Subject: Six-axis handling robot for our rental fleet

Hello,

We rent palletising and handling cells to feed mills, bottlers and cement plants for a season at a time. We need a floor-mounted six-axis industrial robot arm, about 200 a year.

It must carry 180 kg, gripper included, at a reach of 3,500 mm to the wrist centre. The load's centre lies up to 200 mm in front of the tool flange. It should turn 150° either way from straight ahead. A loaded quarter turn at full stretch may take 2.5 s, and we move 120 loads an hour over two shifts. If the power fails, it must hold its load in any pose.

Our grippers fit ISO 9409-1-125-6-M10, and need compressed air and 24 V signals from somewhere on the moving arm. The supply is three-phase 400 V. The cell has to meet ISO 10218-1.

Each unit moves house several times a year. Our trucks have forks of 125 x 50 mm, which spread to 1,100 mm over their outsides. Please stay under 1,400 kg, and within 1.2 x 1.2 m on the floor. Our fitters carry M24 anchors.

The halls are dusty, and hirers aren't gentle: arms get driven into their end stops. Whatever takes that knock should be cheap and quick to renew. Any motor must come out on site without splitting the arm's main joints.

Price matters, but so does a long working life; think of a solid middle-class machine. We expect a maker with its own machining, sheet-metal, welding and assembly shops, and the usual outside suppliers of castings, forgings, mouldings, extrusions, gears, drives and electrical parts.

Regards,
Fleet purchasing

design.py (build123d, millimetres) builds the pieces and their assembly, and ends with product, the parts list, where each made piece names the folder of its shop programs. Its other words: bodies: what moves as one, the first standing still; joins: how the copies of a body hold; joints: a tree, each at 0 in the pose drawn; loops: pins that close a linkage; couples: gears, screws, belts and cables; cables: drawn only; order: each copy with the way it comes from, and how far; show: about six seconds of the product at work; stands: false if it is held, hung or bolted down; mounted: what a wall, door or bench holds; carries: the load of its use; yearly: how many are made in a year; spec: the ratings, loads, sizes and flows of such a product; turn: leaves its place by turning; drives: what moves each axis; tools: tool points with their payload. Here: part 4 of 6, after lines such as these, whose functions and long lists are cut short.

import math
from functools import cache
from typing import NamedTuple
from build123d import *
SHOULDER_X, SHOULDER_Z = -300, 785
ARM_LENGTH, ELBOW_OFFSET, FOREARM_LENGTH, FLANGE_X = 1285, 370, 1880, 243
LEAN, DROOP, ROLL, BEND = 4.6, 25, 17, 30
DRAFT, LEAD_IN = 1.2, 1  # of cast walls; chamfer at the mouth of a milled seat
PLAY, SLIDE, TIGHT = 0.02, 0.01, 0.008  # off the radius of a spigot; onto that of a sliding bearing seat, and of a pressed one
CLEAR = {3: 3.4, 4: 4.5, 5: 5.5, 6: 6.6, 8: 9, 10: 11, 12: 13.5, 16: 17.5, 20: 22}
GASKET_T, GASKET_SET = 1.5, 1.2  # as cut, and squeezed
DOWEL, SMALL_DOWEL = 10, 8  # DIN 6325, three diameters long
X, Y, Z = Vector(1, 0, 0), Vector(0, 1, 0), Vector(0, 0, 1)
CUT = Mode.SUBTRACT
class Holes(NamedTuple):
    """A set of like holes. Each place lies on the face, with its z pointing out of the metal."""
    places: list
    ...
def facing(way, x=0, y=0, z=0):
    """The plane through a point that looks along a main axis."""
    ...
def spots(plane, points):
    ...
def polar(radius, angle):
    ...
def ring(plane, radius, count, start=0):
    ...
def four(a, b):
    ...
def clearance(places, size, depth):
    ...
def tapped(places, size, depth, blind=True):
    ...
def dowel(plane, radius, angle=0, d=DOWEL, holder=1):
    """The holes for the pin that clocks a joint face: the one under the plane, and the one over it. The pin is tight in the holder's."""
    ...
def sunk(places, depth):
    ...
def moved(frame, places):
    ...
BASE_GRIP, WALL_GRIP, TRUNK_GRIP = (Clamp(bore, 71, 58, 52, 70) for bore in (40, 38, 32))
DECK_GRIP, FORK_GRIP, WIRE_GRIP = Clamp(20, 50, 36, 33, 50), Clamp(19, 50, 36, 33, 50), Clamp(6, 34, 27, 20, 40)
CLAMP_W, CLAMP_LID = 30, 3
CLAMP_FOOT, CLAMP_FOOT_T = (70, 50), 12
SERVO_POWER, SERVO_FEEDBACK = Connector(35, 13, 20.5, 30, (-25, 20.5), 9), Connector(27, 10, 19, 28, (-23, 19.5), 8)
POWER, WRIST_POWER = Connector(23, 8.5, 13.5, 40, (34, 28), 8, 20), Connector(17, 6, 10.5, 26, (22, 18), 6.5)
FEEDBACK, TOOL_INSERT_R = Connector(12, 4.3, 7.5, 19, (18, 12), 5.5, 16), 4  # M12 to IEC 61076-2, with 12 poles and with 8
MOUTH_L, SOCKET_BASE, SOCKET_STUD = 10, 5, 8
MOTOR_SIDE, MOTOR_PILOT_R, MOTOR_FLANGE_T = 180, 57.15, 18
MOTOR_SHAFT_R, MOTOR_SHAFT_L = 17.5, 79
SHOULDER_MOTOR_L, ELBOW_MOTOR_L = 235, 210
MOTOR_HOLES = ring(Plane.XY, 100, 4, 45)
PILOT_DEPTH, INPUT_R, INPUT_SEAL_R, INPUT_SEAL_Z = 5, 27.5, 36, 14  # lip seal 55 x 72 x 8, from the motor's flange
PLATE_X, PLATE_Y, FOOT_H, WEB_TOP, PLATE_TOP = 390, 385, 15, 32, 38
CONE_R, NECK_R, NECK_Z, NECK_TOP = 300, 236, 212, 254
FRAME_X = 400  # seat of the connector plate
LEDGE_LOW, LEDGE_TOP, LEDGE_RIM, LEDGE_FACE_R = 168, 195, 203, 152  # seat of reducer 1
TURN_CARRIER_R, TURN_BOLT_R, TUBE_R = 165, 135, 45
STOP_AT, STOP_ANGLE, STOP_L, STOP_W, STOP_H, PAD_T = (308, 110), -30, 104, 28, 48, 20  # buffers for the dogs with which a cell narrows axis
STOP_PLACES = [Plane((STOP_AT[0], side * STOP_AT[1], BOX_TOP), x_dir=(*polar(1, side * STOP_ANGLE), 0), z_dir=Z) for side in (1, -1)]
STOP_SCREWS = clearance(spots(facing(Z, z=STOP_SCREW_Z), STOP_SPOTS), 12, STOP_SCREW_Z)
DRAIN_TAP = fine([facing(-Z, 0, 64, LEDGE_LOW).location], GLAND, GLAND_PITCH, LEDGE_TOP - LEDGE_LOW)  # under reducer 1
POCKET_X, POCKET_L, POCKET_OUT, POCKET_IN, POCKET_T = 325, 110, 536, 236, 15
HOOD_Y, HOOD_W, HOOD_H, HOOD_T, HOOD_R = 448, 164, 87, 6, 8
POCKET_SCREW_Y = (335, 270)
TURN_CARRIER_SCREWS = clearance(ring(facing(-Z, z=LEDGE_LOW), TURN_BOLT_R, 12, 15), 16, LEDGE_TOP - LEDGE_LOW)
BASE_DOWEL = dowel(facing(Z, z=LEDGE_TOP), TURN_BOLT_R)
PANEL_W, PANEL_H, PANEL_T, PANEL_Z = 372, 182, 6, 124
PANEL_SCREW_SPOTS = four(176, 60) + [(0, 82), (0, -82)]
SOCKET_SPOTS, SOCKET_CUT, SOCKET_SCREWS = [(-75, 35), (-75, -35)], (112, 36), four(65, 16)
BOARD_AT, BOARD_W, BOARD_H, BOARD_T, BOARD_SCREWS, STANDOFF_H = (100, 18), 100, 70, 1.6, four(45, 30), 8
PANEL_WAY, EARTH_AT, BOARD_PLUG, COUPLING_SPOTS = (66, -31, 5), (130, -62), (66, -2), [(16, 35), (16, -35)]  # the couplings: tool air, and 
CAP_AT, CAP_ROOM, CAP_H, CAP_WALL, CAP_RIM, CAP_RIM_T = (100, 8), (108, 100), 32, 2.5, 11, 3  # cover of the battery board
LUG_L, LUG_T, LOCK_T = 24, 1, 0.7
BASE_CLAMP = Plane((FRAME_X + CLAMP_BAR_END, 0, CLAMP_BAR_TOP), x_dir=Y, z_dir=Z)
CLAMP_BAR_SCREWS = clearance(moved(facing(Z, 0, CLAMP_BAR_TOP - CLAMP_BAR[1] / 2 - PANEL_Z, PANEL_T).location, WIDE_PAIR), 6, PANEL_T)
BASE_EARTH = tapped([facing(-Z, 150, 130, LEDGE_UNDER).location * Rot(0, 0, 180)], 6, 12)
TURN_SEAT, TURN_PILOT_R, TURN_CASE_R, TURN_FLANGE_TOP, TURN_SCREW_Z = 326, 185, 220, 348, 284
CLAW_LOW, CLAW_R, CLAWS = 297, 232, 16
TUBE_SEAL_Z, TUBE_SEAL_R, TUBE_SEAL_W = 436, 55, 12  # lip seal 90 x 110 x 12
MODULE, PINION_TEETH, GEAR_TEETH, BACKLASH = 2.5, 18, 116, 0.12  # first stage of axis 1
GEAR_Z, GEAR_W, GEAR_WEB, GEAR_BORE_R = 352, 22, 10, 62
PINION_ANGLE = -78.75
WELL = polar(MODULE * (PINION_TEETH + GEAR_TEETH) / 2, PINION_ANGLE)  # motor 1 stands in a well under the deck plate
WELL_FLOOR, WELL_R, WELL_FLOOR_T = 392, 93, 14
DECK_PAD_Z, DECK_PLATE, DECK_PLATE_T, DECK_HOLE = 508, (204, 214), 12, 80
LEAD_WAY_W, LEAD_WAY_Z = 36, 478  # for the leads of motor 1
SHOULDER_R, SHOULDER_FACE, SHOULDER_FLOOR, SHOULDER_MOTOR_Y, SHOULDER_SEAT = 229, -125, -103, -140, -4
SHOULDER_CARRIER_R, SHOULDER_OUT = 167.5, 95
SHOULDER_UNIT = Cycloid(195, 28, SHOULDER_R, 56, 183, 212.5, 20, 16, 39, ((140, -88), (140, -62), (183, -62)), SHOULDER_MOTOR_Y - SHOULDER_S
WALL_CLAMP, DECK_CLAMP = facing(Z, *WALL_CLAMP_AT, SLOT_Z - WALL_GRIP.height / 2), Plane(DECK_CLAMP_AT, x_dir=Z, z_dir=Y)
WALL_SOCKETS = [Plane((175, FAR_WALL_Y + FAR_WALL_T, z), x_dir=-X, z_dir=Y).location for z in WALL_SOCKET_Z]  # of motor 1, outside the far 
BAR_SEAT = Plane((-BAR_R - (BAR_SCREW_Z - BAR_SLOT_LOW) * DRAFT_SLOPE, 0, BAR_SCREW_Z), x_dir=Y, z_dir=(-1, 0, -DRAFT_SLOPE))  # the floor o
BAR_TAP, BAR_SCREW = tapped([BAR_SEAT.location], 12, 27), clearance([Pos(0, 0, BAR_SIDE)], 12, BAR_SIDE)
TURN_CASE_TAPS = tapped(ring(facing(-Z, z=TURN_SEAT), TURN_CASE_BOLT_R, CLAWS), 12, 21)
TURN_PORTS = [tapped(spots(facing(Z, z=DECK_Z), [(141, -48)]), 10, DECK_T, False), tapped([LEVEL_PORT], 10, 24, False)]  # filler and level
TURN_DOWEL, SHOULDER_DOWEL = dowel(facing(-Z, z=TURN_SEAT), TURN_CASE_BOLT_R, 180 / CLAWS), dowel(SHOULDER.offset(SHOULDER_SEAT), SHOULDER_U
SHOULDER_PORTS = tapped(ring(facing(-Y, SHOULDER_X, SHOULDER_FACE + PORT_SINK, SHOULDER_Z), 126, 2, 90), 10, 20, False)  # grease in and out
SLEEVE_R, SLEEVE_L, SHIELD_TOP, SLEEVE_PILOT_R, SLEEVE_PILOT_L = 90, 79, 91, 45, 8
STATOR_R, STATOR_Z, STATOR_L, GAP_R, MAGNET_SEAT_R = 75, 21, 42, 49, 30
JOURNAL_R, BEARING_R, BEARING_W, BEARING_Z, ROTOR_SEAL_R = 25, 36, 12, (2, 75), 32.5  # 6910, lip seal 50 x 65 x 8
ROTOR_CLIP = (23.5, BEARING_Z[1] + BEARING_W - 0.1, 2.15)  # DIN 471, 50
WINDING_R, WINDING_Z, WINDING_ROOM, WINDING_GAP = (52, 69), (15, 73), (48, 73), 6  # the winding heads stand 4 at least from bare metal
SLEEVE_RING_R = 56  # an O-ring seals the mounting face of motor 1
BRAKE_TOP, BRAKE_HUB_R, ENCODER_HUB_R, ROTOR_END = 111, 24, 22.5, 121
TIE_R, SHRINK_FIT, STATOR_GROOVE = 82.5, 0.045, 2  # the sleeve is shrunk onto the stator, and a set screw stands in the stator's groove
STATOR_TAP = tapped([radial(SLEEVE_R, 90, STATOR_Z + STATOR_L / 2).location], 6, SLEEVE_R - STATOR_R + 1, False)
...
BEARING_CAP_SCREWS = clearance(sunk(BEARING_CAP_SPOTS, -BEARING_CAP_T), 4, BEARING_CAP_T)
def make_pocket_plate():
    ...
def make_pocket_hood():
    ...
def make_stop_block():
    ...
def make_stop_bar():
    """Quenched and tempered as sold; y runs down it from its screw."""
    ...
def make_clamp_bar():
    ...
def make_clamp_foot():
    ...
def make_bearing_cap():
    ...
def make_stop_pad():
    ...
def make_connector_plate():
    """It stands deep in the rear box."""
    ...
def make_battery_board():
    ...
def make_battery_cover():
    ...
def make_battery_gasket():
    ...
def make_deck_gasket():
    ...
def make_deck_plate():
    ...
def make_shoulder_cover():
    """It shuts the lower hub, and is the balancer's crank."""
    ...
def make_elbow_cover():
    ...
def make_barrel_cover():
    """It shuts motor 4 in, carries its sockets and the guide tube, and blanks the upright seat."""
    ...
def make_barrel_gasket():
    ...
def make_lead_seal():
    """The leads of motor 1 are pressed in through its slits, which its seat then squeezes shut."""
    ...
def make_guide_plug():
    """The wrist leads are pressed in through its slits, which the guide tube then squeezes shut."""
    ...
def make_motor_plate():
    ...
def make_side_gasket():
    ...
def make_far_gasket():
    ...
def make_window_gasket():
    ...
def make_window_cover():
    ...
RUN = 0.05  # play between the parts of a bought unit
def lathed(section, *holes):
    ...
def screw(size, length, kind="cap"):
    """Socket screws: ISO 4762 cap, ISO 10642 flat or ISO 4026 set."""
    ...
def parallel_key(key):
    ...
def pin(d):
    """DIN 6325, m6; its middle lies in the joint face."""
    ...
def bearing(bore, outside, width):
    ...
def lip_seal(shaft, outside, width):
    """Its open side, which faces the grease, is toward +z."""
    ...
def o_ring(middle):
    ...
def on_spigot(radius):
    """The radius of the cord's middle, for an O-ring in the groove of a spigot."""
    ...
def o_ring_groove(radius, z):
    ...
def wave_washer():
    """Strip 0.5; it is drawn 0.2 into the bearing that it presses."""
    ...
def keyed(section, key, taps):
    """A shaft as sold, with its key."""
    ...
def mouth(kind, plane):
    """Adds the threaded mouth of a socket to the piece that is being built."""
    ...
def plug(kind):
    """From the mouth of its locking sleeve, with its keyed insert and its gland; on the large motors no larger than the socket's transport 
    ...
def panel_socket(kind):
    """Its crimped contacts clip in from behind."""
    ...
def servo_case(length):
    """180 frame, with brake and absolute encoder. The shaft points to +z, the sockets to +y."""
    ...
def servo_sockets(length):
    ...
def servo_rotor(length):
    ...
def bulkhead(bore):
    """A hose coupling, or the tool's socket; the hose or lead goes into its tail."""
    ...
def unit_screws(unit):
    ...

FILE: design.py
def cycloid(unit, hub, out):
    """Case, carrier and input gear. Out: z of the carrier's face."""
    r, pilot, (rear_r, rear), mouth, bore_end = hub.carrier_r, unit.pilot_r - PLAY, unit.rear[0], unit.motor + 10, unit.motor + MOTOR_SHAFT_L + 3
    case = lathed([(INPUT_R + 1, rear), (rear_r, rear, -4), *unit.rear[1:], (unit.rear[-1][0], 3 - unit.pilot_l), (pilot, 3 - unit.pilot_l, -1), *o_ring_groove(pilot, -10), (pilot, 0), (unit.flange_r, 0, -1),
                   (unit.flange_r, unit.flange_t, -1), (unit.body_r, unit.flange_t), (unit.body_r, out - 14, -2), (r + RUN, out - 14), (r + RUN, 32), (r - 6, 32), (r - 6, 10), (r + RUN, 10), (r + RUN, -40), (INPUT_R + 1, -40)],
                  unit_screws(unit), *[counterbores(unit_screws(unit), unit.flange_t - unit.heads)] * (unit.flange_t > unit.heads), dowel(Plane.XY, unit.bolt_r)[1])
    carrier = lathed([(INPUT_R + RUN, -39), (r - PLAY, -39), (r - PLAY, 10 - RUN), (r - 6 - RUN, 10 - RUN), (r - 6 - RUN, 32 + RUN), (r - PLAY, 32 + RUN), (r - PLAY, out, -1), (0, out), (0, 60),
                      (44 + RUN, 60), (44 + RUN, 44 - RUN), (INPUT_R + RUN, 44 - RUN)], carrier_taps(hub, out), dowel(facing(Z, z=out), r - HUB_DOWEL_IN, holder=0)[0])
    with BuildPart() as gear:
        revolve(*spun([(MOTOR_SHAFT_R + 0.01, mouth, -1), (INPUT_R, mouth, -1.5), (INPUT_R, 44), (44, 44), (44, 60 - RUN), (0, 60 - RUN), (0, bore_end), (MOTOR_SHAFT_R + 0.01, bore_end)]))
        extrude(keyway(MOTOR_SHAFT_R, 10.02, 3.3, Plane.XY.offset(mouth)), bore_end - mouth, mode=CUT)
    return case, carrier, gear.part


def carrier_taps(hub, out):
    return tapped(ring(facing(Z, z=out), hub.bolt_r, HUB_BOLTS, 180 / HUB_BOLTS), hub.bolt, 1.7 * hub.bolt)


CARRIER_RING_R, TWIST_RING_X = 80, 181
TURN_CASE_SCREWS = clearance(sunk(TURN_CASE_TAPS.places, TURN_SCREW_Z - TURN_SEAT), 12, TURN_SEAT - TURN_SCREW_Z)
TURN_CARRIER_TAPS = tapped(sunk(TURN_CARRIER_SCREWS.places, TURN_CARRIER_SCREWS.depth), 16, 28)
TURN_INPUT_TAPS = tapped(sunk(GEAR_SCREWS.places, GEAR_WEB), 8, 12, False)


def turn_reducer():
    """Hollow cycloidal reducer of axis 1; its notched case shows at the neck."""
    r, pilot, low = TURN_CARRIER_R, TURN_PILOT_R - PLAY, NECK_TOP + 3
    with BuildPart() as case:
        revolve(*spun([(63, 334), (r + RUN, 334), (r + RUN, 300), (r - 6, 300), (r - 6, 250), (r + RUN, 250), (r + RUN, 215), (183, 215), (183, low), (TURN_CASE_R, low, -1), (TURN_CASE_R, TURN_SEAT, -1), (pilot, TURN_SEAT),
                       *o_ring_groove(pilot, TURN_SEAT + 6), (pilot, 339, -1), (63, 339)]))
        for k in range(CLAWS):
            extrude(oblong(50, 26, 12, Plane.XY.rotated((0, 0, k * 360 / CLAWS)).offset(low), (217, 0)), TURN_SCREW_Z - low, mode=CUT)
        drill(TURN_CASE_SCREWS, TURN_DOWEL[1])
    bore = GEAR_BORE_R + RUN
    groove = band(CARRIER_RING_R - GROOVE_W / 2, CARRIER_RING_R + GROOVE_W / 2, LEDGE_TOP, LEDGE_TOP + GROOVE_DEPTH)
    carrier = lathed([(bore, LEDGE_TOP), groove[0], *groove[:0:-1], (r - PLAY, LEDGE_TOP, -1), (r - PLAY, 250 - RUN), (r - 6 - RUN, 250 - RUN), (r - 6 - RUN, 300 + RUN), (r - PLAY, 300 + RUN), (r - PLAY, 333), (bore, 333),
                      (bore, 310 + RUN), (66 + RUN, 310 + RUN), (66 + RUN, 300 - RUN), (bore, 300 - RUN)], TURN_CARRIER_TAPS, BASE_DOWEL[1])
    gear = lathed([(48, 270), (GEAR_BORE_R, 270), (GEAR_BORE_R, 300), (66, 300), (66, 310), (GEAR_BORE_R, 310), (GEAR_BORE_R, GEAR_Z - 12), (86, GEAR_Z - 12), (86, GEAR_Z), (GEAR_BORE_R - PLAY, GEAR_Z),
                   (GEAR_BORE_R - PLAY, GEAR_Z + 8, -1), (48, GEAR_Z + 8)], TURN_INPUT_TAPS)
    return case.part, carrier, gear


SLEW_SCREWS = clearance(sunk(SPLINE_SPOTS, 15 - SLEW_END), 10, SLEW_W - 15)
SLEW_RELIEF = Holes(sunk(ROLL_HUB_DOWEL.places, TUBE_START - SLEW_END), CLEAR[DOWEL], 8, blind=True)  # the dowel clocks the tube on the hub; its tail stands free in the ring
SLEW_TAPS, CUP_TAPS = tapped(sunk(RIM_SPOTS, -SLEW_END), 8, SLEW_W - SLEW_STEP, False), tapped(sunk(CUP_SPOTS, -CUP_END), 10, 14, False)


def roll_reducer():
    """Strain wave component set, size 65: circular spline, cup-shaped flexspline and wave generator."""
    floor, teeth, bore = CUP_END - CUP_TAPS.depth, CUP_R + RUN, CUP_R - 1.5
    spline = lathed([(teeth, SPLINE_X), (SPLINE_R - PLAY, SPLINE_X, EASE), (SPLINE_R - PLAY, SLEW_X, EASE), (SLEW_BORE_R - PLAY, SLEW_X), (SLEW_BORE_R - PLAY, SLEW_X + 3, EASE), (teeth, SLEW_X + 3)],
                    clearance(sunk(SPLINE_SPOTS, -SLEW_X), 10, SPLINE_W))
    cup = lathed([(bore, SPLINE_X + 1), (CUP_R, SPLINE_X + 1, EASE), (CUP_R, floor + 1.5, 3), (CUP_BOSS_R - PLAY, floor + 1.5), (CUP_BOSS_R - PLAY, CUP_END, EASE), (ROLL_SEAL_R - 3, CUP_END), (ROLL_SEAL_R - 3, floor), (bore, floor, 1.5)], CUP_TAPS)
    with BuildPart() as wave:
        revolve(*spun([(ROLL_NOSE_R, SPLINE_X, -0.3), (bore - RUN, SPLINE_X, EASE), (bore - RUN, SPLINE_X + WAVE_W, -1), (ROLL_NOSE_R, SPLINE_X + WAVE_W, -0.3)]))
        extrude(keyway(ROLL_NOSE_R, ROLL_KEY.width + 0.02, 2.3, Plane.XY.offset(SPLINE_X)), WAVE_W, mode=CUT)
    return spline, cup, wave.part


def slewing_ring():
    gap, rib, low, high, top = SLEW_GAP_R - RUN, SLEW_GAP_R + 8, SLEW_X + 10, SLEW_END - 10, SLEW_END - SLEW_STEP
    return (lathed([(SLEW_BORE_R, SLEW_X, EASE), (gap, SLEW_X), (gap, low), (rib, low), (rib, high), (gap, high), (gap, top), (SLEW_BORE_R, top, EASE)], SLEW_SCREWS, counterbores(SLEW_SCREWS, 15 - SLEW_STEP)),
            lathed([(SLEW_GAP_R, SLEW_X + SLEW_STEP), (SLEW_R, SLEW_X + SLEW_STEP, -1), (SLEW_R, SLEW_END, -1), (SLEW_GAP_R, SLEW_END, EASE), (SLEW_GAP_R, high + RUN), (rib + RUN, high + RUN), (rib + RUN, low - RUN), (SLEW_GAP_R, low - RUN)],
                   SLEW_TAPS, SLEW_RELIEF))


BEND_TOP, BEND_LID = BEND_SEAT_Y + BEND_FLANGE_T, 130
BEND_CASE_SCREWS = clearance(sunk(BEND_SPOTS, -BEND_TOP), 8, BEND_FLANGE_T)
BEND_OUT_TAPS, BEND_PORTS = tapped(spots(facing(-Z, z=BEND_OUT_Y), WRIST_BOLT_SPOTS), WRIST_BOLT, 23), tapped(ring(facing(Z, z=BEND_LID), 57, 2, 90), 8, 8, False)
PULLEY_TAP = tapped([facing(Z, z=SHAFT_END).location], 5, 11)


def bend_reducer():
    """Sealed cycloidal reducer, size 100, with an input shaft and two grease ports."""
    r, out, roof = BEND_PILOT_R - PLAY, BEND_OUT_R - PLAY, BEND_LID - BEND_PORTS.depth
    case = lathed([(out + RUN, 60), (r, 60, -1), (r, BEND_SEAT_Y), (BEND_FLANGE_R, BEND_SEAT_Y), (BEND_FLANGE_R, BEND_TOP, EASE), (76, BEND_TOP), (76, BEND_LID, -2), (10 + RUN, BEND_LID), (10 + RUN, roof), (out + RUN, roof),
                   (out + RUN, 80), (58, 80), (58, 70), (out + RUN, 70)], BEND_CASE_SCREWS, BEND_PORTS)
    carrier = lathed([(0, BEND_OUT_Y), (out, BEND_OUT_Y, -1), (out, 70 - RUN), (58 - RUN, 70 - RUN), (58 - RUN, 80 + RUN), (out, 80 + RUN), (out, roof - 1), (30 + RUN, roof - 1), (30 + RUN, 100), (0, 100)],
                     BEND_OUT_TAPS, dowel(facing(Z, z=BEND_OUT_Y), WRIST_BOLT_R, 180)[1])
    gear = keyed([(0, 100 + RUN), (30, 100 + RUN), (30, roof - RUN), (10, roof - RUN), (10, PULLEY_Y), (MITRE_BORE_R - 0.01, PULLEY_Y), (MITRE_BORE_R - 0.01, SHAFT_END, EASE), (0, SHAFT_END)], PULLEY_KEY, [PULLEY_TAP])
    return case, carrier, gear


TWIST_OUT_TAPS = tapped(sunk(FLANGE_SPOTS, -TWIST_OUT_X), 10, 21)
MITRE_TAP = tapped([facing(-Z, z=MITRE_FRONT + 1).location], 5, 11)


def twist_reducer():
    """Cycloidal reducer, size 42, with a long input shaft."""
    r, out, top = TWIST_PILOT_R - PLAY, FLANGE_HUB_R, NOSE_X + TWIST_FLANGE_T
    case = lathed([(11 + RUN, 58), (24, 58), (24, 122), (40, 132), (59, 132, -2), (59, 174), (r, 174, -1), *o_ring_groove(r, TWIST_RING_X), (r, NOSE_X), (TWIST_FLANGE_R, NOSE_X), (TWIST_FLANGE_R, top, EASE), (60, top), (60, NOSE_END - 12),
                   (out + 3, NOSE_END - 12), (out + 3, TWIST_OUT_X - 1), (out + RUN, TWIST_OUT_X - 1), (out + RUN, 180), (49, 180), (49, 170), (out + RUN, 170), (out + RUN, 141), (11 + RUN, 141)], clearance(sunk(NOSE_SPOTS, -top), 6, TWIST_FLANGE_T))
    carrier = lathed([(0, TWIST_OUT_X + 3), (FLANGE_PILOT_R - PLAY, TWIST_OUT_X + 3, EASE), (FLANGE_PILOT_R - PLAY, TWIST_OUT_X), (out, TWIST_OUT_X), (out, 180 + RUN), (49 - RUN, 180 + RUN), (49 - RUN, 170 - RUN), (out, 170 - RUN),
                      (out, 142), (16 + RUN, 142), (16 + RUN, 154), (0, 154)], TWIST_OUT_TAPS, TWIST_DOWEL[0])
    gear = keyed([(0, MITRE_FRONT + 1), (MITRE_BORE_R - 0.01, MITRE_FRONT + 1, EASE), (MITRE_BORE_R - 0.01, MITRE_BACK), (11, MITRE_BACK), (11, 141 + RUN), (16, 141 + RUN), (16, 154 - RUN), (0, 154 - RUN)], MITRE_KEY, [MITRE_TAP])
    return case, carrier, gear

def gas_spring():
    """Cylinder and rod, closed; z from the fixed eye, y along the pins. The gas fills the jacket and the rod's side of the piston, so it pulls; the jacket is drawn solid."""
    (low, step, high), (_, seat_r, width), half = GAS_BARREL, EYE_BEARING, GAS_EYE_W / 2
    eye, piston = [(0, -half), (seat_r - 4, -half), (seat_r - 4, -width / 2), (seat_r, -width / 2), (seat_r, half - LEAD_IN), (seat_r + LEAD_IN, half), (0, half)], GAS_BASE + GAS_PISTON
    with BuildPart() as cylinder:
        revolve(*spun([(0, low), (GAS_R, low, -4), (GAS_R, step, -4), (GAS_NECK_R, step), (GAS_NECK_R, high, -10), (0, high)]))
        extrude(disc(GAS_R, Plane.XZ) + oblong(1.6 * GAS_R, low, 0, Plane.XZ, (0, low / 2)), half, both=True)
        extrude(disc(8, facing(Y, 0, GAS_R - 2, GAS_BASE)), 10)  # charging valve, with its bursting disc
        revolve(*spun([(0, GAS_BASE), (GAS_BORE_R, GAS_BASE), (GAS_BORE_R, piston + GAS_STROKE), (GAS_ROD_R + RUN, piston + GAS_STROKE), (GAS_ROD_R + RUN, high), (0, high)]), mode=CUT)
        revolve(*spun(eye, facing(Y)), mode=CUT)
    with BuildPart() as rod:
        revolve(*spun([(0, GAS_BASE), (GAS_BORE_R - RUN, GAS_BASE), (GAS_BORE_R - RUN, piston), (GAS_ROD_R, piston), (GAS_ROD_R, GAS_CLOSED), (0, GAS_CLOSED)]))
        extrude(disc(GAS_R, facing(Y, z=GAS_CLOSED)), half, both=True)
        revolve(*spun(eye, facing(Y, z=GAS_CLOSED)), mode=CUT)
    return cylinder.part, rod.part


def stator():
    top, r, (inner, outer), (low, high) = STATOR_Z + STATOR_L, STATOR_R + SHRINK_FIT, WINDING_R, WINDING_Z
    with BuildPart() as part:
        revolve(*spun([(GAP_R, STATOR_Z), (inner, STATOR_Z), (inner, low, 3), (outer, low, 3), (outer, STATOR_Z), (r, STATOR_Z, EASE), (r, top), (outer, top), (outer, high, 4), (inner, high, 4), (inner, top), (GAP_R, top)]))
        extrude(oblong(STATOR_TAP.d + 0.1, 2 * STATOR_GROOVE, 0, facing(Z, z=STATOR_Z), (0, STATOR_R)), STATOR_L, mode=CUT)
    return part.part


BRAKE_SCREWS = clearance(sunk(BRAKE_TAPS.places, SHIELD_TOP - BRAKE_TOP), 4, BRAKE_TOP - SHIELD_TOP)
ENCODER_TAPS = tapped(ENCODER_SPOTS, 3, 7)
ENCODER_SCREWS = clearance(sunk(ENCODER_SPOTS, -3), 3, 3)


def brake():
    """Magnet body and friction disc with its hub."""
    low = SHIELD_TOP
    return (lathed([(31, low), (62.5, low), (62.5, BRAKE_TOP), (31, BRAKE_TOP), (31, low + 8 + RUN), (50, low + 8 + RUN), (50, low + 4 - RUN), (31, low + 4 - RUN)], BRAKE_SCREWS, ENCODER_TAPS),
            lathed([(BRAKE_HUB_R, low + 2, -0.3), (29, low + 2), (29, low + 4), (49, low + 4), (49, low + 8), (29, low + 8), (29, BRAKE_TOP - 2), (BRAKE_HUB_R, BRAKE_TOP - 2)]))


def encoder():
    """Reading head and code ring."""
    low = BRAKE_TOP
    return (lathed([(36, low), (50, low), (50, low + 3), (39, low + 3), (39, low + 11), (26, low + 11), (26, low + 9), (36, low + 9)], ENCODER_SCREWS),
            lathed(band(ENCODER_HUB_R, 35, low + 2, low + 8, -0.3)))


WRIST_MOTOR_SCREWS = clearance(moved(facing(-Z, z=-WRIST_MOTOR_FLANGE_T).location, WRIST_MOTOR_SPOTS), 6, WRIST_MOTOR_FLANGE_T)
WRIST_SHAFT_TAP = tapped([facing(Z, z=SHAFT_END - RECESS_Y).location], 5, 11)
WRIST_SOCKETS = {kind: facing(-Z, 0, side * 18, -WRIST_MOTOR_L).location * Rot(0, 0, -90 * side) for kind, side in ((WRIST_POWER, 1), (FEEDBACK, -1))}  # x points outward


def wrist_motor():
    """80 frame, with brake and absolute encoder, sockets on its rear end."""
    half, shoulder = WRIST_MOTOR_SIDE / 2, PULLEY_Y - RECESS_Y
    with BuildPart() as case:
        extrude(oblong(WRIST_MOTOR_SIDE, WRIST_MOTOR_SIDE, 5), -WRIST_MOTOR_FLANGE_T)
        extrude(disc(WRIST_MOTOR_PILOT_R - PLAY), 3)
        extrude(outline([(x, y, -26) for x, y in four(half, half)]), -WRIST_MOTOR_L)
        for kind, place in WRIST_SOCKETS.items():
            mouth(kind, Plane(place))
        revolve(*spun([(0, 4), (12 + RUN, 4), (12 + RUN, -16), (22 + RUN, -16), (22 + RUN, -95 - RUN), (0, -95 - RUN)]), mode=CUT)
        drill(WRIST_MOTOR_SCREWS)
    rotor = keyed([(0, -95), (22, -95), (22, -16 - RUN), (12, -16 - RUN), (12, shoulder), (WRIST_SHAFT_R - 0.01, shoulder), (WRIST_SHAFT_R - 0.01, SHAFT_END - RECESS_Y, EASE), (0, SHAFT_END - RECESS_Y)],
                  Key(6, 6, 14, 6, shoulder + 9.5), [WRIST_SHAFT_TAP])
    return case.part, rotor


def pulley_r(teeth):
    return teeth * 5 / (2 * math.pi) - 0.57  # HTD 5M


def pulley(teeth, bore, key):
    r = pulley_r(teeth)
    with BuildPart() as part:
        with BuildSketch(Plane.XY.offset(1.5)):
            Circle(r)
            with PolarLocations(r - 0.55, teeth):
                Circle(1.6, mode=CUT)
        extrude(amount=PULLEY_L - 3)
        for low in (0, PULLEY_L - 1.5):
            extrude(disc(r + 3, Plane.XY.offset(low)), 1.5)
        Hole(bore)
        extrude(keyway(bore, key + 0.02, key / 2 - 0.2, Plane.XY), PULLEY_L, mode=CUT)
    return part.part


def belt(side):
    """Round the large pulley at the origin and the small one on -x; drawn without its teeth."""
    small, large, centres = pulley_r(MOTOR_TEETH), pulley_r(PULLEY_TEETH[side]), BELT_CENTRES[side]
    angle = 90 + math.degrees(math.asin((large - small) / centres))
    with BuildPart() as part:
        for out, mode in ((BELT_T, Mode.ADD), (0, CUT)):
            a, b = Vector(polar(large + out, angle)), Vector(polar(small + out, angle)) - X * centres
            with BuildSketch():
                with BuildLine():
                    ThreePointArc(a, (large + out, 0), (a.X, -a.Y))
                    Line((a.X, -a.Y), (b.X, -b.Y))
                    ThreePointArc((b.X, -b.Y), (-centres - small - out, 0), b)
                    Line(b, a)
                make_face()
            extrude(amount=BELT_W, dir=Z, mode=mode)
    return part.part


def mitre_gear():
    """Module 2.5, 20 teeth; z from the apex of the pitch cone."""
    pitch, toe, slant = MODULE * MITRE_TEETH / 2, 0.69, Vector(1, 0, -1).normalized()
    side = flank(MITRE_TEETH * math.sqrt(2))
    side.insert(0, (side[0][0] - 1, side[0][1]))
    heel = [Z * 2 * pitch + slant * polar(r, a)[0] + Y * polar(r, a)[1] for r, a in [(r, -a) for r, a in side] + side[::-1]]
    root = Z * 2 * pitch + slant * side[1][0]
    with BuildPart() as gear:
        revolve(*spun([(MITRE_BORE_R, MITRE_FRONT), (14, MITRE_FRONT), (root.X * toe, root.Z * toe), (root.X, root.Z), (20, 30.5), (20, MITRE_BACK, EASE), (MITRE_BORE_R, MITRE_BACK)]))
        tooth = loft([Face(Wire.make_polygon([point * size for point in heel])) for size in (0.995, toe + 0.005)], ruled=True, mode=Mode.PRIVATE)
        with PolarLocations(0, MITRE_TEETH):
            add(tooth)
        extrude(keyway(MITRE_BORE_R, MITRE_KEY.width + 0.02, 2.3, Plane.XY), MITRE_BACK, mode=CUT)
    return gear.part


def circlip(inner, outer, z, thickness=1.75):
    with BuildPart() as clip:
        revolve(*spun(band(inner, outer, z, z + thickness)), 320)
    return clip.part


def socket(code):
    """Bulkhead housing of a heavy-duty connector, size 24B, with its coding pin on that side."""
    with BuildPart() as part:
        extrude(oblong(142, 44, 4), 4)
        extrude(oblong(120, 43, 5, facing(Z, z=4)), 25)
        extrude(oblong(SOCKET_CUT[0] - 4, SOCKET_CUT[1] - 2, 3), -18)
        extrude(oblong(108, 34, 3, facing(Z, z=29)), -12, mode=CUT)
        extrude(disc(3, facing(Z, z=17), (48, 11 * code)), 11)
        drill(clearance(spots(facing(Z, z=4), SOCKET_SCREWS), 4, 4))
    return part.part


def standoff(size, flats, height, stud):
    with BuildPart() as part:
        with BuildSketch():
            RegularPolygon(flats / 2, 6, major_radius=False)
        extrude(amount=height)
        extrude(disc(size / 2), -stud)
        drill(tapped([Pos(0, 0, height)], size, 2 * size, False))
    return part.part


def earth_lug():
    """Ring terminal; its barrel points to -x."""
    with BuildPart() as lug:
        extrude(outline([(6, -6, 6), (6, 6, 6), (-6, 6), (-12, 3), (-12, -3), (-6, -6)]), LUG_T)
        extrude(disc(3.2, facing(-X, -11, 0, 3.3)), LUG_L - 11)
        Hole(3.2)
    return lug.part


def harness_clamp(clamp):
    """Both halves and the cover plate as one."""
    top = clamp.height + CLAMP_LID
    with BuildPart() as part:
        extrude(oblong(clamp.length, CLAMP_W, 8), top)
        extrude(disc(clamp.bore / 2, facing(Y, z=clamp.height / 2)), CLAMP_W, both=True, mode=CUT)
        drill(clearance(ring(facing(Z, z=top), clamp.pitch / 2, 2), 6, top))
    return part.part


def lead_bush():
    r = BUSH_HOLES.d / 2
    return lathed([(r - 1, -SHIELD_T), (r + 0.15, -SHIELD_T, EASE), (r + 0.15, 0), (r + 1.5, 0), (r + 1.5, 2, EASE), (r - 1, 2)])


def port_cap():
    """It closes a grease hole in the forearm's flange."""
    r = TUBE_PORTS.d / 2
    return lathed([(0, -6), (r + 0.15, -6, EASE), (r + 0.15, 0), (r + 2, 0), (r + 2, 2, EASE), (0, 2)])


def grommet(bore, r, sheet):
    lip = r + (r - bore) / 3
    return lathed([(bore, -3, 1), (lip, -3, 1), (lip, 0), (r, 0), (r, sheet), (lip, sheet), (lip, sheet + 3, 1), (bore, sheet + 3, 1)])


# ================================================================ where everything stands
ARM = Location((SHOULDER_X, 0, SHOULDER_Z), (0, LEAN, 0))
ELBOW = Pos((ARM * Pos(0, 0, ARM_LENGTH)).position) * Rot(0, -DROOP, 0) * Rot(0, 0, 180)
FORE = ELBOW * Pos(0, 0, ELBOW_OFFSET) * Rot(-ROLL, 0, 0)
WRIST = FORE * Pos(FOREARM_LENGTH, 0, 0) * Rot(0, BEND, 0)
ALONG_X, ALONG_Y, AGAINST_Y = (facing(way).location for way in (X, Y, -Y))
BARREL, ROLLED, NOSE = ELBOW * Pos(0, 0, ELBOW_OFFSET) * ALONG_X, FORE * ALONG_X, WRIST * ALONG_X
BUILT_IN = [Pos(*WELL, WELL_FLOOR), BARREL * ROLL_MOTOR_SEAT]
BEARING_CAPS = [at * facing(-Z, z=BEARING_Z[1]).location for at in BUILT_IN]
PINION_AT = BUILT_IN[0] * Rot(0, 0, PINION_ANGLE + 180 / PINION_TEETH)
GEAR_AT = Rot(0, 0, PINION_ANGLE)
REDUCERS = [Pos(SHOULDER_X, SHOULDER_SEAT, SHOULDER_Z) * ALONG_Y, ELBOW * Pos(0, -ELBOW_SEAT, 0) * AGAINST_Y * Rot(0, 0, 180)]
SERVOS = [at * Pos(0, 0, unit.motor) for at, unit in zip(REDUCERS, (SHOULDER_UNIT, ELBOW_UNIT))]
HUBS = {hub: ARM * Pos(0, 0, hub.z) * ALONG_Y for hub in (LOW_HUB, TOP_HUB)}
CRANK = ARM * CRANK_FACE.offset(-CRANK_PILOT_L).location
BALANCER_PINS = [ANCHOR_SEAT.location, CRANK * CRANK_SEAT.location]
GAS_SPAN = BALANCER_PINS[1].position - BALANCER_PINS[0].position
BALANCER, GAS_OUT = Plane(ANCHOR_SEAT.offset(BALANCER_Y - PIN_Y).origin, x_dir=Y.cross(GAS_SPAN), z_dir=GAS_SPAN).location, GAS_SPAN.length - GAS_CLOSED
CHEEKS = {1: FORE * ALONG_Y, -1: FORE * AGAINST_Y}
BEND_AT, BEND_OUT = CHEEKS[1] * Pos(FOREARM_LENGTH, 0, 0), WRIST * ALONG_Y
FAR_AT = WRIST * AGAINST_Y
CROSS_AT = FAR_AT * Rot(0, 0, 180 / MITRE_TEETH)
WRIST_MOTORS = [FORE * MOTOR_SEATS[side] for side in SIDES]
PANEL = facing(X, FRAME_X, 0, PANEL_Z).location
EARTHS = [PANEL * facing(-Z, *EARTH_AT).location, BASE_EARTH.places[0], ARM * ARM_EARTH.places[0]]
FEET = [*(ARM * plane.location for plane in BEAM_FEET), FORE * FORK_FOOT.location]
CLAMPS = {BASE_GRIP: [BASE_CLAMP.location], WALL_GRIP: [WALL_CLAMP.location], TRUNK_GRIP: [*sunk(FEET[:2], -CLAMP_FOOT_T), ELBOW * ELBOW_CLAMP.location],
          DECK_GRIP: [DECK_CLAMP.location], FORK_GRIP: [FEET[2] * Pos(0, 0, CLAMP_FOOT_T) * Rot(0, 0, 90)], WIRE_GRIP: [ARM * ARM_CLAMP.location]}
LEAD_SIDE = [at * Rot(0, 0, LEAD_ANGLE) for at in BUILT_IN]  # x toward the bushes
COUPLINGS, TOOL_SOCKET = [*moved(PANEL, PANEL_TAPPED[4].places), DRAIN_TAP.places[0], ELBOW * EAR_TAPS.places[0]], ELBOW * EAR_TAPS.places[1]
SEAL_X, BARREL_BACK, WINDOW_AT = WELL_R + 1, ELBOW * BULKHEAD_BACK.location, FORE * WINDOW.location
DECK, BARREL_LID, CAP = Pos(*WELL, DECK_PAD_Z + GASKET_SET), BARREL_BACK * Pos(0, 0, GASKET_SET), PANEL * Pos(*CAP_AT, PANEL_T + GASKET_SET)
SOCKETS = {kind: [wall, BARREL_LID * cover] for kind, wall, cover in zip((POWER, FEEDBACK), WALL_SOCKETS, BARREL_SOCKETS)}
PLUGS = {**{kind: [at * servo_sockets(length)[kind] for at, length in zip(SERVOS, (SHOULDER_MOTOR_L, ELBOW_MOTOR_L))] for kind in (SERVO_POWER, SERVO_FEEDBACK)},
         POWER: sunk(SOCKETS[POWER], -SOCKET_BASE), WRIST_POWER: [at * WRIST_SOCKETS[WRIST_POWER] for at in WRIST_MOTORS],
         FEEDBACK: sunk(SOCKETS[FEEDBACK], -SOCKET_BASE) + [at * WRIST_SOCKETS[FEEDBACK] for at in WRIST_MOTORS]}
POCKETS = [Pos(x, 0, PLATE_TOP) * Rot(0, 0, turn) for turn in (0, 180) for x in (-POCKET_X, POCKET_X)]
PADS = [plane.location * facing(-X, z=STOP_H / 2).location for plane in STOP_PLACES]
SHAFT_ENDS = [WRIST_MOTORS[0] * Pos(0, 0, -RECESS_Y), BEND_AT, WRIST_MOTORS[1] * Pos(0, 0, -RECESS_Y), CROSS_AT]
END_WASHERS = [at * Pos(0, 0, PULLEY_Y + PULLEY_L) for at in SHAFT_ENDS] + [at * facing(-Z, z=MITRE_FRONT).location for at in (CROSS_AT, NOSE)]
PINION_END = PINION_AT * facing(-Z, z=PINION_Z).location
GUIDE_AT, TUBE_AT = BARREL * Pos(0, 0, BULKHEAD[0] - GASKET_SET - COVER_T), ROLLED * Pos(0, 0, TUBE_START)
RIM_SEATS = moved(TUBE_AT, TUBE_SCREWS.places) + moved(FORE, FRONT_SCREWS.places)
DOWELS = [frame * holes.places[0] for frame, sets in ((Location(), (BASE_DOWEL[0], TURN_DOWEL[0], SHOULDER_DOWEL[0])), (ARM, HUB_DOWELS.values()), (ELBOW, ELBOW_DOWELS), (TUBE_AT, TUBE_DOWELS),
                                                          (WRIST, [WRIST_DOWEL]), (ARM, [RIM_DOWEL])) for holes in sets]


def screws(frames, holes, size, length, kind="cap"):
    """A screw on each place of a set of holes, in each frame."""
    return [frame * place * screw(size, length, kind) for frame in (frames if isinstance(frames, list) else [frames]) for place in getattr(holes, "places", holes)]


def clamp_screws(clamp):
    return screws(CLAMPS[clamp], ring(facing(Z, z=clamp.height + CLAMP_LID), clamp.pitch / 2, 2), 6, clamp.screw)


def each(frames, part):
    return [frame * part for frame in frames]


if __name__ == "__main__":
    FLOOR = Location()
    turn_case, turn_carrier, turn_input = turn_reducer()
    shoulder_case, shoulder_carrier, shoulder_input = cycloid(SHOULDER_UNIT, LOW_HUB, SHOULDER_OUT - SHOULDER_SEAT)
    elbow_case, elbow_carrier, elbow_input = cycloid(ELBOW_UNIT, TOP_HUB, ELBOW_OUT - ELBOW_SEAT)
    (roll_spline, roll_cup, roll_wave), (slewing_inner, slewing_outer) = roll_reducer(), slewing_ring()
    bend_case, bend_carrier, bend_input = bend_reducer()
    twist_case, twist_carrier, twist_input = twist_reducer()
    rotor_bearing, cross_bearing = bearing(JOURNAL_R, BEARING_R, BEARING_W), bearing(CROSS_R, CROSS_BEARING_R, 12)
    support_bearing = bearing(SUPPORT_BORE_R, SUPPORT_R, SUPPORT_W)
    (balancer_cylinder, balancer_rod), eye_bearing = gas_spring(), bearing(*EYE_BEARING)
    rotor_seats = [at * Pos(0, 0, z) for at in BUILT_IN for z in BEARING_Z]
    cross_seats = [FAR_AT * Pos(0, 0, z) for z in CROSS_BEARINGS]
    (brake_body, brake_disc), (encoder_head, encoder_ring), (wrist_case, wrist_rotor) = brake(), encoder(), wrist_motor()
    covers = {CHEEK[side]: at * Pos(0, 0, COVER_Y) for side, at in CHEEKS.items()}
    board_at = PANEL * Pos(*BOARD_AT, PANEL_T)
    assembly = Compound(children=[
        FLOOR * make_base(),  # Base-1
        *each(POCKETS, make_pocket_plate()),  # Pocket plate
        *each([at * Pos(0, -HOOD_Y, POCKET_T) for at in POCKETS], make_pocket_hood()),  # Pocket hood
        *screws(POCKETS, [Pos(0, -y, POCKET_T) for y in POCKET_SCREW_Y], 16, 35),  # Pocket screw
        *each([plane.location for plane in STOP_PLACES], make_stop_block()),  # Stop block
        *screws([plane.location for plane in STOP_PLACES], STOP_SCREWS, 12, 50),  # Stop block screw
        *each(PADS, make_stop_pad()),  # Stop pad
        PANEL * make_connector_plate(),  # Connector plate-1
        *screws(PANEL, spots(facing(Z, z=PANEL_T), PANEL_SCREW_SPOTS), 6, 16),  # Panel screw
        PANEL * Pos(*SOCKET_SPOTS[0], PANEL_T) * socket(1),  # Power connector-1
        PANEL * Pos(*SOCKET_SPOTS[1], PANEL_T) * socket(-1),  # Signal connector-1
        *screws(PANEL, sunk(PANEL_TAPPED[0].places, -4), 4, 10),  # Connector screw
        *each([board_at * Pos(*spot) for spot in BOARD_SCREWS], standoff(3, 5.5, STANDOFF_H, PANEL_T)),  # Standoff
        board_at * Pos(0, 0, STANDOFF_H) * make_battery_board(),  # Battery board-1
        *screws(board_at, spots(facing(Z, z=STANDOFF_H + BOARD_T), BOARD_SCREWS), 3, 6),  # Board screw
        PANEL * Pos(*PANEL_WAY[:2]) * grommet(1.5, PANEL_WAY[2], PANEL_T),  # Panel grommet-1
        CAP * Pos(0, 0, -GASKET_SET) * make_battery_gasket(),  # Battery gasket-1
        CAP * make_battery_cover(),  # Battery cover-1
        *screws(CAP, CAP_SCREWS, 4, 10),  # Battery cover screw
        *each(COUPLINGS, bulkhead(6)),  # Hose coupling
        TOOL_SOCKET * bulkhead(0),  # Tool socket-1
        *each(EARTHS, lathed(band(3.2, 5.5, 0, LOCK_T))),  # Earth lock washer
        *each([at * Pos(0, 0, LOCK_T) for at in EARTHS], earth_lug()),  # Earth lug
        *screws(EARTHS[0], [Pos(0, 0, LUG_T + LOCK_T)], 6, 8),  # Earth screw
        *screws(EARTHS[1:], [Pos(0, 0, LUG_T + LOCK_T)], 6, 12),  # Bonding screw
        BASE_CLAMP.location * make_clamp_bar(),  # Clamp bar-1
        *screws(PANEL, CLAMP_BAR_SCREWS, 6, 20),  # Clamp bar screw
        *each(FEET, make_clamp_foot()),  # Clamp foot
        *screws(ARM, BEAM_FOOT_SCREWS, 6, 20),  # Arm foot screw
        *screws(FORE, FORK_FOOT_SCREWS, 6, 30),  # Fork foot screw
        *each(CLAMPS[BASE_GRIP], harness_clamp(BASE_GRIP)),  # Base clamp
        *clamp_screws(BASE_GRIP),  # Base clamp screw
        *each(CLAMPS[WALL_GRIP], harness_clamp(WALL_GRIP)),  # Wall clamp
        *clamp_screws(WALL_GRIP),  # Wall clamp screw
        *each(CLAMPS[TRUNK_GRIP], harness_clamp(TRUNK_GRIP)),  # Harness clamp

        *clamp_screws(TRUNK_GRIP),  # Harness clamp screw
        *each(CLAMPS[DECK_GRIP], harness_clamp(DECK_GRIP)),  # Deck clamp
        *clamp_screws(DECK_GRIP),  # Deck clamp screw
        *each(CLAMPS[FORK_GRIP], harness_clamp(FORK_GRIP)),  # Fork clamp
        *clamp_screws(FORK_GRIP),  # Fork clamp screw
        *each(CLAMPS[WIRE_GRIP], harness_clamp(WIRE_GRIP)),  # Wire clamp
        *clamp_screws(WIRE_GRIP),  # Wire clamp screw
        *each(DOWELS, pin(DOWEL)),  # Dowel
        # axis 1
        FLOOR * make_cable_tube(),  # Cable tube-1
        FLOOR * turn_carrier,  # Turn carrier-1
        FLOOR * turn_case,  # Turn case-1
        GEAR_AT * turn_input,  # Turn input-1
        Pos(0, 0, TURN_SEAT + 6) * o_ring(on_spigot(TURN_PILOT_R)),  # Turn O-ring-1
        Pos(0, 0, LEDGE_TOP + GROOVE_DEPTH - 1.5) * o_ring(CARRIER_RING_R),  # Carrier O-ring-1
        *screws(FLOOR, TURN_CARRIER_SCREWS, 16, 50),  # Turn carrier screw
        *screws(FLOOR, TURN_CASE_SCREWS, 12, 60),  # Turn case screw
        BAR_SEAT.location * make_stop_bar(),  # Stop bar-1
        *screws(BAR_SEAT.location, BAR_SCREW, 12, 55),  # Stop bar screw
        GEAR_AT * make_centre_gear(),  # Centre gear-1
        *screws(GEAR_AT, GEAR_SCREWS, 8, 20),  # Gear screw
        FLOOR * make_turret(),  # Turret-1
        facing(-Z, z=TUBE_SEAL_Z + TUBE_SEAL_W).location * lip_seal(TUBE_TRACK_R, TUBE_SEAL_R, TUBE_SEAL_W),  # Tube seal-1
        *screws(FLOOR, [port.places[0] for port in TURN_PORTS], 10, 10, "set"),  # Turn grease plug
        LEAD_SIDE[0] * facing(X, SEAL_X, 0, LEAD_WAY_Z - WELL_FLOOR).location * make_lead_seal(),  # Lead seal-1
        DECK * Pos(0, 0, -GASKET_SET) * make_deck_gasket(),  # Deck gasket-1
        DECK * make_deck_plate(),  # Deck plate-1
        *screws(DECK, DECK_SCREWS, 10, 30, "flat"),  # Deck screw
        *screws(DECK, sunk(JACK_TAPS.places, DECK_PLATE_T - 51), 12, 50),  # Jacking bolt
        PINION_AT * make_turn_shaft(),  # Turn shaft-1
        PINION_AT * Pos(0, 0, PINION_KEY.z) * parallel_key(PINION_KEY),  # Pinion key-1
        PINION_AT * Pos(0, 0, PINION_Z) * make_pinion(),  # Pinion-1
        PINION_END * lathed(band(4.5, 18, 0, 3)),  # Pinion washer-1
        *screws(PINION_END, [Pos(0, 0, 3)], 8, 20),  # Pinion screw
        # built-in motors of axes 1 and 4
        BUILT_IN[0] * make_motor_sleeve(),  # Motor sleeve-1
        BUILT_IN[0] * Pos(0, 0, GROOVE_DEPTH - 1.5) * o_ring(SLEEVE_RING_R),  # Sleeve O-ring-1
        *screws(BUILT_IN[0], SHIELD_SCREWS, 5, 25),  # Shield screw
        *screws(BUILT_IN[0], TIE_SCREWS, 6, 100),  # Tie screw
        BUILT_IN[1] * make_roll_sleeve(),  # Roll sleeve-1
        BUILT_IN[1] * Pos(0, 0, ROLL_RING_Z) * o_ring(on_spigot(ROLL_MOTOR_PILOT[0])),  # Roll O-ring-1
        *screws(BUILT_IN[1], SHIELD_HOLES, 6, 25),  # Roll shield screw
        *screws(BUILT_IN[1], ROLL_MOTOR_SCREWS, 6, 25),  # Roll motor screw
        *each([at * facing(-Z, z=BEARING_Z[0]).location for at in BUILT_IN], wave_washer()),  # Wave washer
        *each(BUILT_IN, make_end_shield()),  # End shield
        *each(BEARING_CAPS, make_bearing_cap()),  # Bearing cap
        *screws(BEARING_CAPS, BEARING_CAP_SCREWS, 4, 12),  # Bearing cap screw
        *each(BUILT_IN, circlip(ROTOR_CLIP[0] + 0.02, ROTOR_CLIP[0] + 5, BEARING_Z[1] + BEARING_W, 2)),  # Rotor circlip
        *each([at * place for at in BUILT_IN for place in BUSH_HOLES.places], lead_bush()),  # Lead bush
        *each(BUILT_IN, stator()),  # Stator
        *screws(BUILT_IN, sunk(STATOR_TAP.places, 1), 6, 16, "set"),  # Stator screw
        *each(BUILT_IN, lathed(band(MAGNET_SEAT_R, GAP_R - 0.8, STATOR_Z, STATOR_Z + STATOR_L))),  # Magnet rotor
        *each(rotor_seats, rotor_bearing[0]),  # Rotor bearing inner ring
        *each(rotor_seats, rotor_bearing[1]),  # Rotor bearing outer ring
        *each([at * facing(-Z, z=8 - pilot).location for at, pilot in zip(BUILT_IN, (SLEEVE_PILOT_L, ROLL_MOTOR_PILOT[1]))], lip_seal(JOURNAL_R, ROTOR_SEAL_R, 8)),  # Rotor seal
        *each(BUILT_IN, brake_body),  # Brake
        *each(BUILT_IN, brake_disc),  # Brake disc
        *screws(BUILT_IN, BRAKE_SCREWS, 4, 30),  # Brake screw
        *each(BUILT_IN, encoder_head),  # Encoder
        *each(BUILT_IN, encoder_ring),  # Encoder ring
        *screws(BUILT_IN, ENCODER_SCREWS, 3, 8),  # Encoder screw
        *each(SOCKETS[POWER], panel_socket(POWER)),  # Power socket
        *each(SOCKETS[FEEDBACK], panel_socket(FEEDBACK)),  # Feedback socket
        *each(PLUGS[POWER], plug(POWER)),  # Power plug
        *each(PLUGS[FEEDBACK], plug(FEEDBACK)),  # Feedback plug
        # axes 2 and 3
        REDUCERS[0] * shoulder_case,  # Shoulder case-1
        HUBS[LOW_HUB] * Pos(0, 0, SHOULDER_SEAT) * shoulder_carrier,  # Shoulder carrier-1
        REDUCERS[0] * shoulder_input,  # Shoulder input-1
        REDUCERS[0] * Pos(0, 0, -10) * o_ring(on_spigot(SHOULDER_UNIT.pilot_r)),  # Shoulder O-ring-1
        *screws(REDUCERS[0], unit_screws(SHOULDER_UNIT), SHOULDER_UNIT.bolt, 65),  # Shoulder case screw
        *screws(ARM, HUB_SCREWS[LOW_HUB], 20, 60),  # Shoulder carrier screw
        SERVOS[0] * servo_case(SHOULDER_MOTOR_L),  # Shoulder motor-1
        SERVOS[0] * servo_rotor(SHOULDER_MOTOR_L),  # Shoulder rotor-1
        *screws(FLOOR, SHOULDER_PORTS, 10, 10, "set"),  # Shoulder grease plug
        ARM * make_lower_arm(),  # Lower arm-1
        *screws(ARM, [place for holes in HUB_JACKS.values() for place in holes.places], 10, 10, "set"),  # Hub plug
        CRANK * make_shoulder_cover(),  # Shoulder cover-1
        *screws(CRANK, CRANK_SCREWS, 12, 50),  # Shoulder cover screw
        BALANCER * balancer_cylinder,  # Balancer cylinder-1
        BALANCER * Pos(0, 0, GAS_OUT) * balancer_rod,  # Balancer rod-1
        *each(BALANCER_PINS, make_balancer_pin()),  # Balancer pin
        *each(sunk(BALANCER_PINS, -PIN_SHOULDER[1]), eye_bearing[0]),  # Balancer bearing inner ring
        *each(sunk(BALANCER_PINS, -PIN_SHOULDER[1]), eye_bearing[1]),  # Balancer bearing outer ring
        *each(sunk(BALANCER_PINS, -PIN_END), lathed(band(*PIN_WASHER[:2], 0, PIN_WASHER[2]))),  # Balancer washer
        *screws(BALANCER_PINS, [Pos(0, 0, PIN_END + PIN_WASHER[2])], 20, 90),  # Balancer screw
        HUBS[TOP_HUB] * Pos(0, 0, HUB_BACK) * make_elbow_cover(),  # Elbow cover-1
        *screws(ARM, sunk(COVER_TAPS.places, -COVER_T), 6, 16),  # Hub cover screw
        *each([CRANK, HUBS[TOP_HUB] * Pos(0, 0, HUB_BACK)], grommet(GROMMET_R, GROMMET_R + 6, COVER_T)),  # Grommet
        REDUCERS[1] * elbow_case,  # Elbow case-1
        HUBS[TOP_HUB] * Pos(0, 0, ELBOW_SEAT) * elbow_carrier,  # Elbow carrier-1
        REDUCERS[1] * elbow_input,  # Elbow input-1
        REDUCERS[1] * Pos(0, 0, -10) * o_ring(on_spigot(ELBOW_UNIT.pilot_r)),  # Elbow O-ring-1
        *screws(REDUCERS[1], unit_screws(ELBOW_UNIT), ELBOW_UNIT.bolt, 50),  # Elbow case screw
        *screws(ARM, HUB_SCREWS[TOP_HUB], 16, 45),  # Elbow carrier screw
        SERVOS[1] * servo_case(ELBOW_MOTOR_L),  # Elbow motor-1
        SERVOS[1] * servo_rotor(ELBOW_MOTOR_L),  # Elbow rotor-1
        *each([at * Pos(0, 0, INPUT_SEAL_Z) for at in SERVOS], lip_seal(INPUT_R, INPUT_SEAL_R, 8)),  # Input seal
        *screws([at * facing(-Z, z=-MOTOR_FLANGE_T).location for at in SERVOS], MOTOR_HOLES, 12, 35),  # Motor screw
        *each(PLUGS[SERVO_POWER], plug(SERVO_POWER)),  # Motor plug
        *each(PLUGS[SERVO_FEEDBACK], plug(SERVO_FEEDBACK)),  # Encoder plug
        ELBOW * make_elbow_housing(),  # Elbow housing-1
        *screws(ELBOW, ELBOW_PORTS, 10, 10, "set"),  # Elbow grease plug
        *screws(ELBOW, sunk(PLATE_TAP.places, -16), 10, 30),  # Plate bolt
        # axis 4
        BUILT_IN[1] * make_roll_shaft(),  # Roll shaft-1
        BUILT_IN[1] * Pos(0, 0, ROLL_KEY.z) * parallel_key(ROLL_KEY),  # Roll key-1
        BUILT_IN[1] * circlip(WAVE_CLIP[0] + 0.02, WAVE_CLIP[0] + 5, WAVE_CLIP[1] + 0.05),  # Roll circlip-1
        BARREL * make_roll_adapter(),  # Roll adapter-1
        *screws(BARREL, ADAPTER_SCREWS, 10, 35),  # Adapter screw
        BARREL * roll_spline,  # Roll circular spline-1
        ROLLED * roll_cup,  # Roll flexspline-1
        BARREL * Rot(0, 0, -ROLL_MOTOR_TURN) * roll_wave,  # Roll wave generator-1
        BARREL * slewing_inner,  # Slewing inner ring-1
        ROLLED * slewing_outer,  # Slewing outer ring-1
        *screws(BARREL, SLEW_SCREWS, 10, 65),  # Roll case screw
        ROLLED * make_roll_hub(),  # Roll hub-1
        *screws(ROLLED, CUP_SCREWS, 10, 30),  # Flexspline screw
        ROLLED * facing(-Z, z=ROLL_SEAL_END).location * lip_seal(ROLL_NOSE_R, ROLL_SEAL_R, ROLL_SEAL_END - CUP_END),  # Roll seal-1
        *screws(ROLLED, ROLL_PORTS, 8, 6, "set"),  # Roll grease plug
        BARREL_BACK * make_barrel_gasket(),  # Barrel gasket-1
        BARREL_LID * make_barrel_cover(),  # Barrel cover-1
        *screws(BARREL_LID, BARREL_SCREWS, 6, 16),  # Barrel cover screw
        GUIDE_AT * make_guide_tube(),  # Guide tube-1
        *screws(GUIDE_AT, GUIDE_SCREWS, 4, 8),  # Guide screw
        GUIDE_AT * Pos(0, 0, -3) * make_guide_plug(),  # Guide plug-1
        TUBE_AT * make_forearm_tube(),  # Forearm tube-1
        *each(RIM_SEATS, lathed(band(RIM_WASHER[0], RIM_WASHER[1], 0, RIM_WASHER[2]))),  # Rim washer
        *screws(TUBE_AT, sunk(TUBE_SCREWS.places, -RIM_WASHER[2]), 8, 65),  # Tube screw
        *each(moved(TUBE_AT, TUBE_PORTS.places), port_cap()),  # Port cap
        FORE * make_front_forearm(),  # Front forearm-1
        *screws(FORE, sunk(FRONT_SCREWS.places, -RIM_WASHER[2]), 8, 65),  # Forearm screw
        *screws(FORE, CHEEK_HOLDS.places + THROAT_HOLDS.places, 8, 6, "set"),  # Fork plug
        WINDOW_AT * make_window_gasket(),  # Window gasket-1
        WINDOW_AT * Pos(0, 0, FOAM_SQUEEZED) * make_window_cover(),  # Window cover-1
        *screws(FORE, sunk(WINDOW_TAPS.places, -WINDOW_T - FOAM_SQUEEZED), 4, 12),  # Window screw
        CHEEKS[1] * Pos(0, 0, CHEEK_Y) * make_side_gasket(),  # Side gasket-1
        CHEEKS[-1] * Pos(0, 0, CHEEK_Y) * make_far_gasket(),  # Far gasket-1
        covers[NEAR] * make_side_cover(),  # Side cover-1
        covers[FAR] * make_far_cover(),  # Far cover-1
        *screws(FLOOR, [at * place for cheek, at in covers.items() for place in COVER_SCREWS[cheek].places], 5, 25),  # Cover screw
        *screws(FLOOR, [at * COVER_PORTS[cheek].places[0] for cheek, at in covers.items()], COVER_PORT, 6, "set"),  # Cover plug
        # axes 5 and 6
        *each(WRIST_MOTORS, wrist_case),  # Wrist motor
        *each(WRIST_MOTORS, wrist_rotor),  # Wrist rotor
        *each(PLUGS[WRIST_POWER], plug(WRIST_POWER)),  # Wrist plug
        *each(WRIST_MOTORS, make_motor_plate()),  # Motor plate
        *screws(WRIST_MOTORS, WRIST_MOTOR_SCREWS, 6, 16),  # Wrist motor screw
        *screws(WRIST_MOTORS, spots(facing(Z, z=MOTOR_PLATE_T), MOTOR_PLATE_SPOTS), 6, 20),  # Motor plate screw
        *each([at * Pos(0, 0, PULLEY_Y) for at in SHAFT_ENDS[::2]], pulley(MOTOR_TEETH, WRIST_SHAFT_R, 6)),  # Motor pulley
        BEND_AT * Pos(0, 0, PULLEY_Y) * pulley(PULLEY_TEETH[1], MITRE_BORE_R, 5),  # Bend pulley-1
        CROSS_AT * Pos(0, 0, PULLEY_Y) * pulley(PULLEY_TEETH[-1], MITRE_BORE_R, 5),  # Wrist pulley-1
        CHEEKS[1] * Pos(FOREARM_LENGTH, 0, BELT_Y) * belt(1),  # Bend belt-1
        CHEEKS[-1] * Pos(FOREARM_LENGTH, 0, BELT_Y) * belt(-1),  # Twist belt-1
        *each(END_WASHERS, lathed(band(2.75, 12, 0, 2))),  # End washer
        *screws(END_WASHERS, [Pos(0, 0, 2)], 5, 12),  # End screw
        BEND_AT * bend_case,  # Bend case-1
        BEND_OUT * bend_carrier,  # Bend carrier-1
        BEND_AT * bend_input,  # Bend input-1
        *screws(BEND_AT, BEND_CASE_SCREWS, 8, 35),  # Bend case screw
        *screws(BEND_AT, BEND_PORTS, 8, 6, "set"),  # Bend grease plug
        WRIST * make_wrist_body(),  # Wrist body-1
        *screws(WRIST, sunk([port.places[0] for port in WRIST_PORTS], 1.5), 8, 6, "set"),  # Wrist grease plug
        FAR_AT * make_trunnion(),  # Trunnion-1
        FAR_AT * Pos(0, 0, TRUNNION_RING_Z) * o_ring(on_spigot(GEAR_ROOM_R)),  # Trunnion O-ring-1
        *screws(FAR_AT, TRUNNION_SCREWS, WRIST_BOLT, 180),  # Wrist bolt
        FAR_AT * Pos(0, 0, SUPPORT_Y) * support_bearing[0],  # Support bearing inner ring-1
        FAR_AT * Pos(0, 0, SUPPORT_Y) * support_bearing[1],  # Support bearing outer ring-1

        CROSS_AT * make_cross_shaft(),  # Cross shaft-1
        *each([CROSS_AT * Pos(0, 0, key.z) for key in (MITRE_KEY, PULLEY_KEY)], parallel_key(MITRE_KEY)),  # Cross key
        *each(cross_seats, cross_bearing[0]),  # Cross bearing inner ring
        *each(cross_seats, cross_bearing[1]),  # Cross bearing outer ring
        FAR_AT * circlip(18.4, CLIP_GROOVE[0] - 0.02, CLIP_Z),  # Circlip-1
        FAR_AT * facing(-Z, z=CROSS_SEAL_Z).location * lip_seal(CROSS_R, CROSS_SEAL_R, CROSS_SEAL_W),  # Cross seal-1
        *each([CROSS_AT, NOSE], mitre_gear()),  # Mitre gear
        NOSE * twist_case,  # Twist case-1
        NOSE * Pos(0, 0, TWIST_RING_X) * o_ring(on_spigot(TWIST_PILOT_R)),  # Twist O-ring-1
        NOSE * twist_carrier,  # Twist carrier-1
        NOSE * twist_input,  # Twist input-1
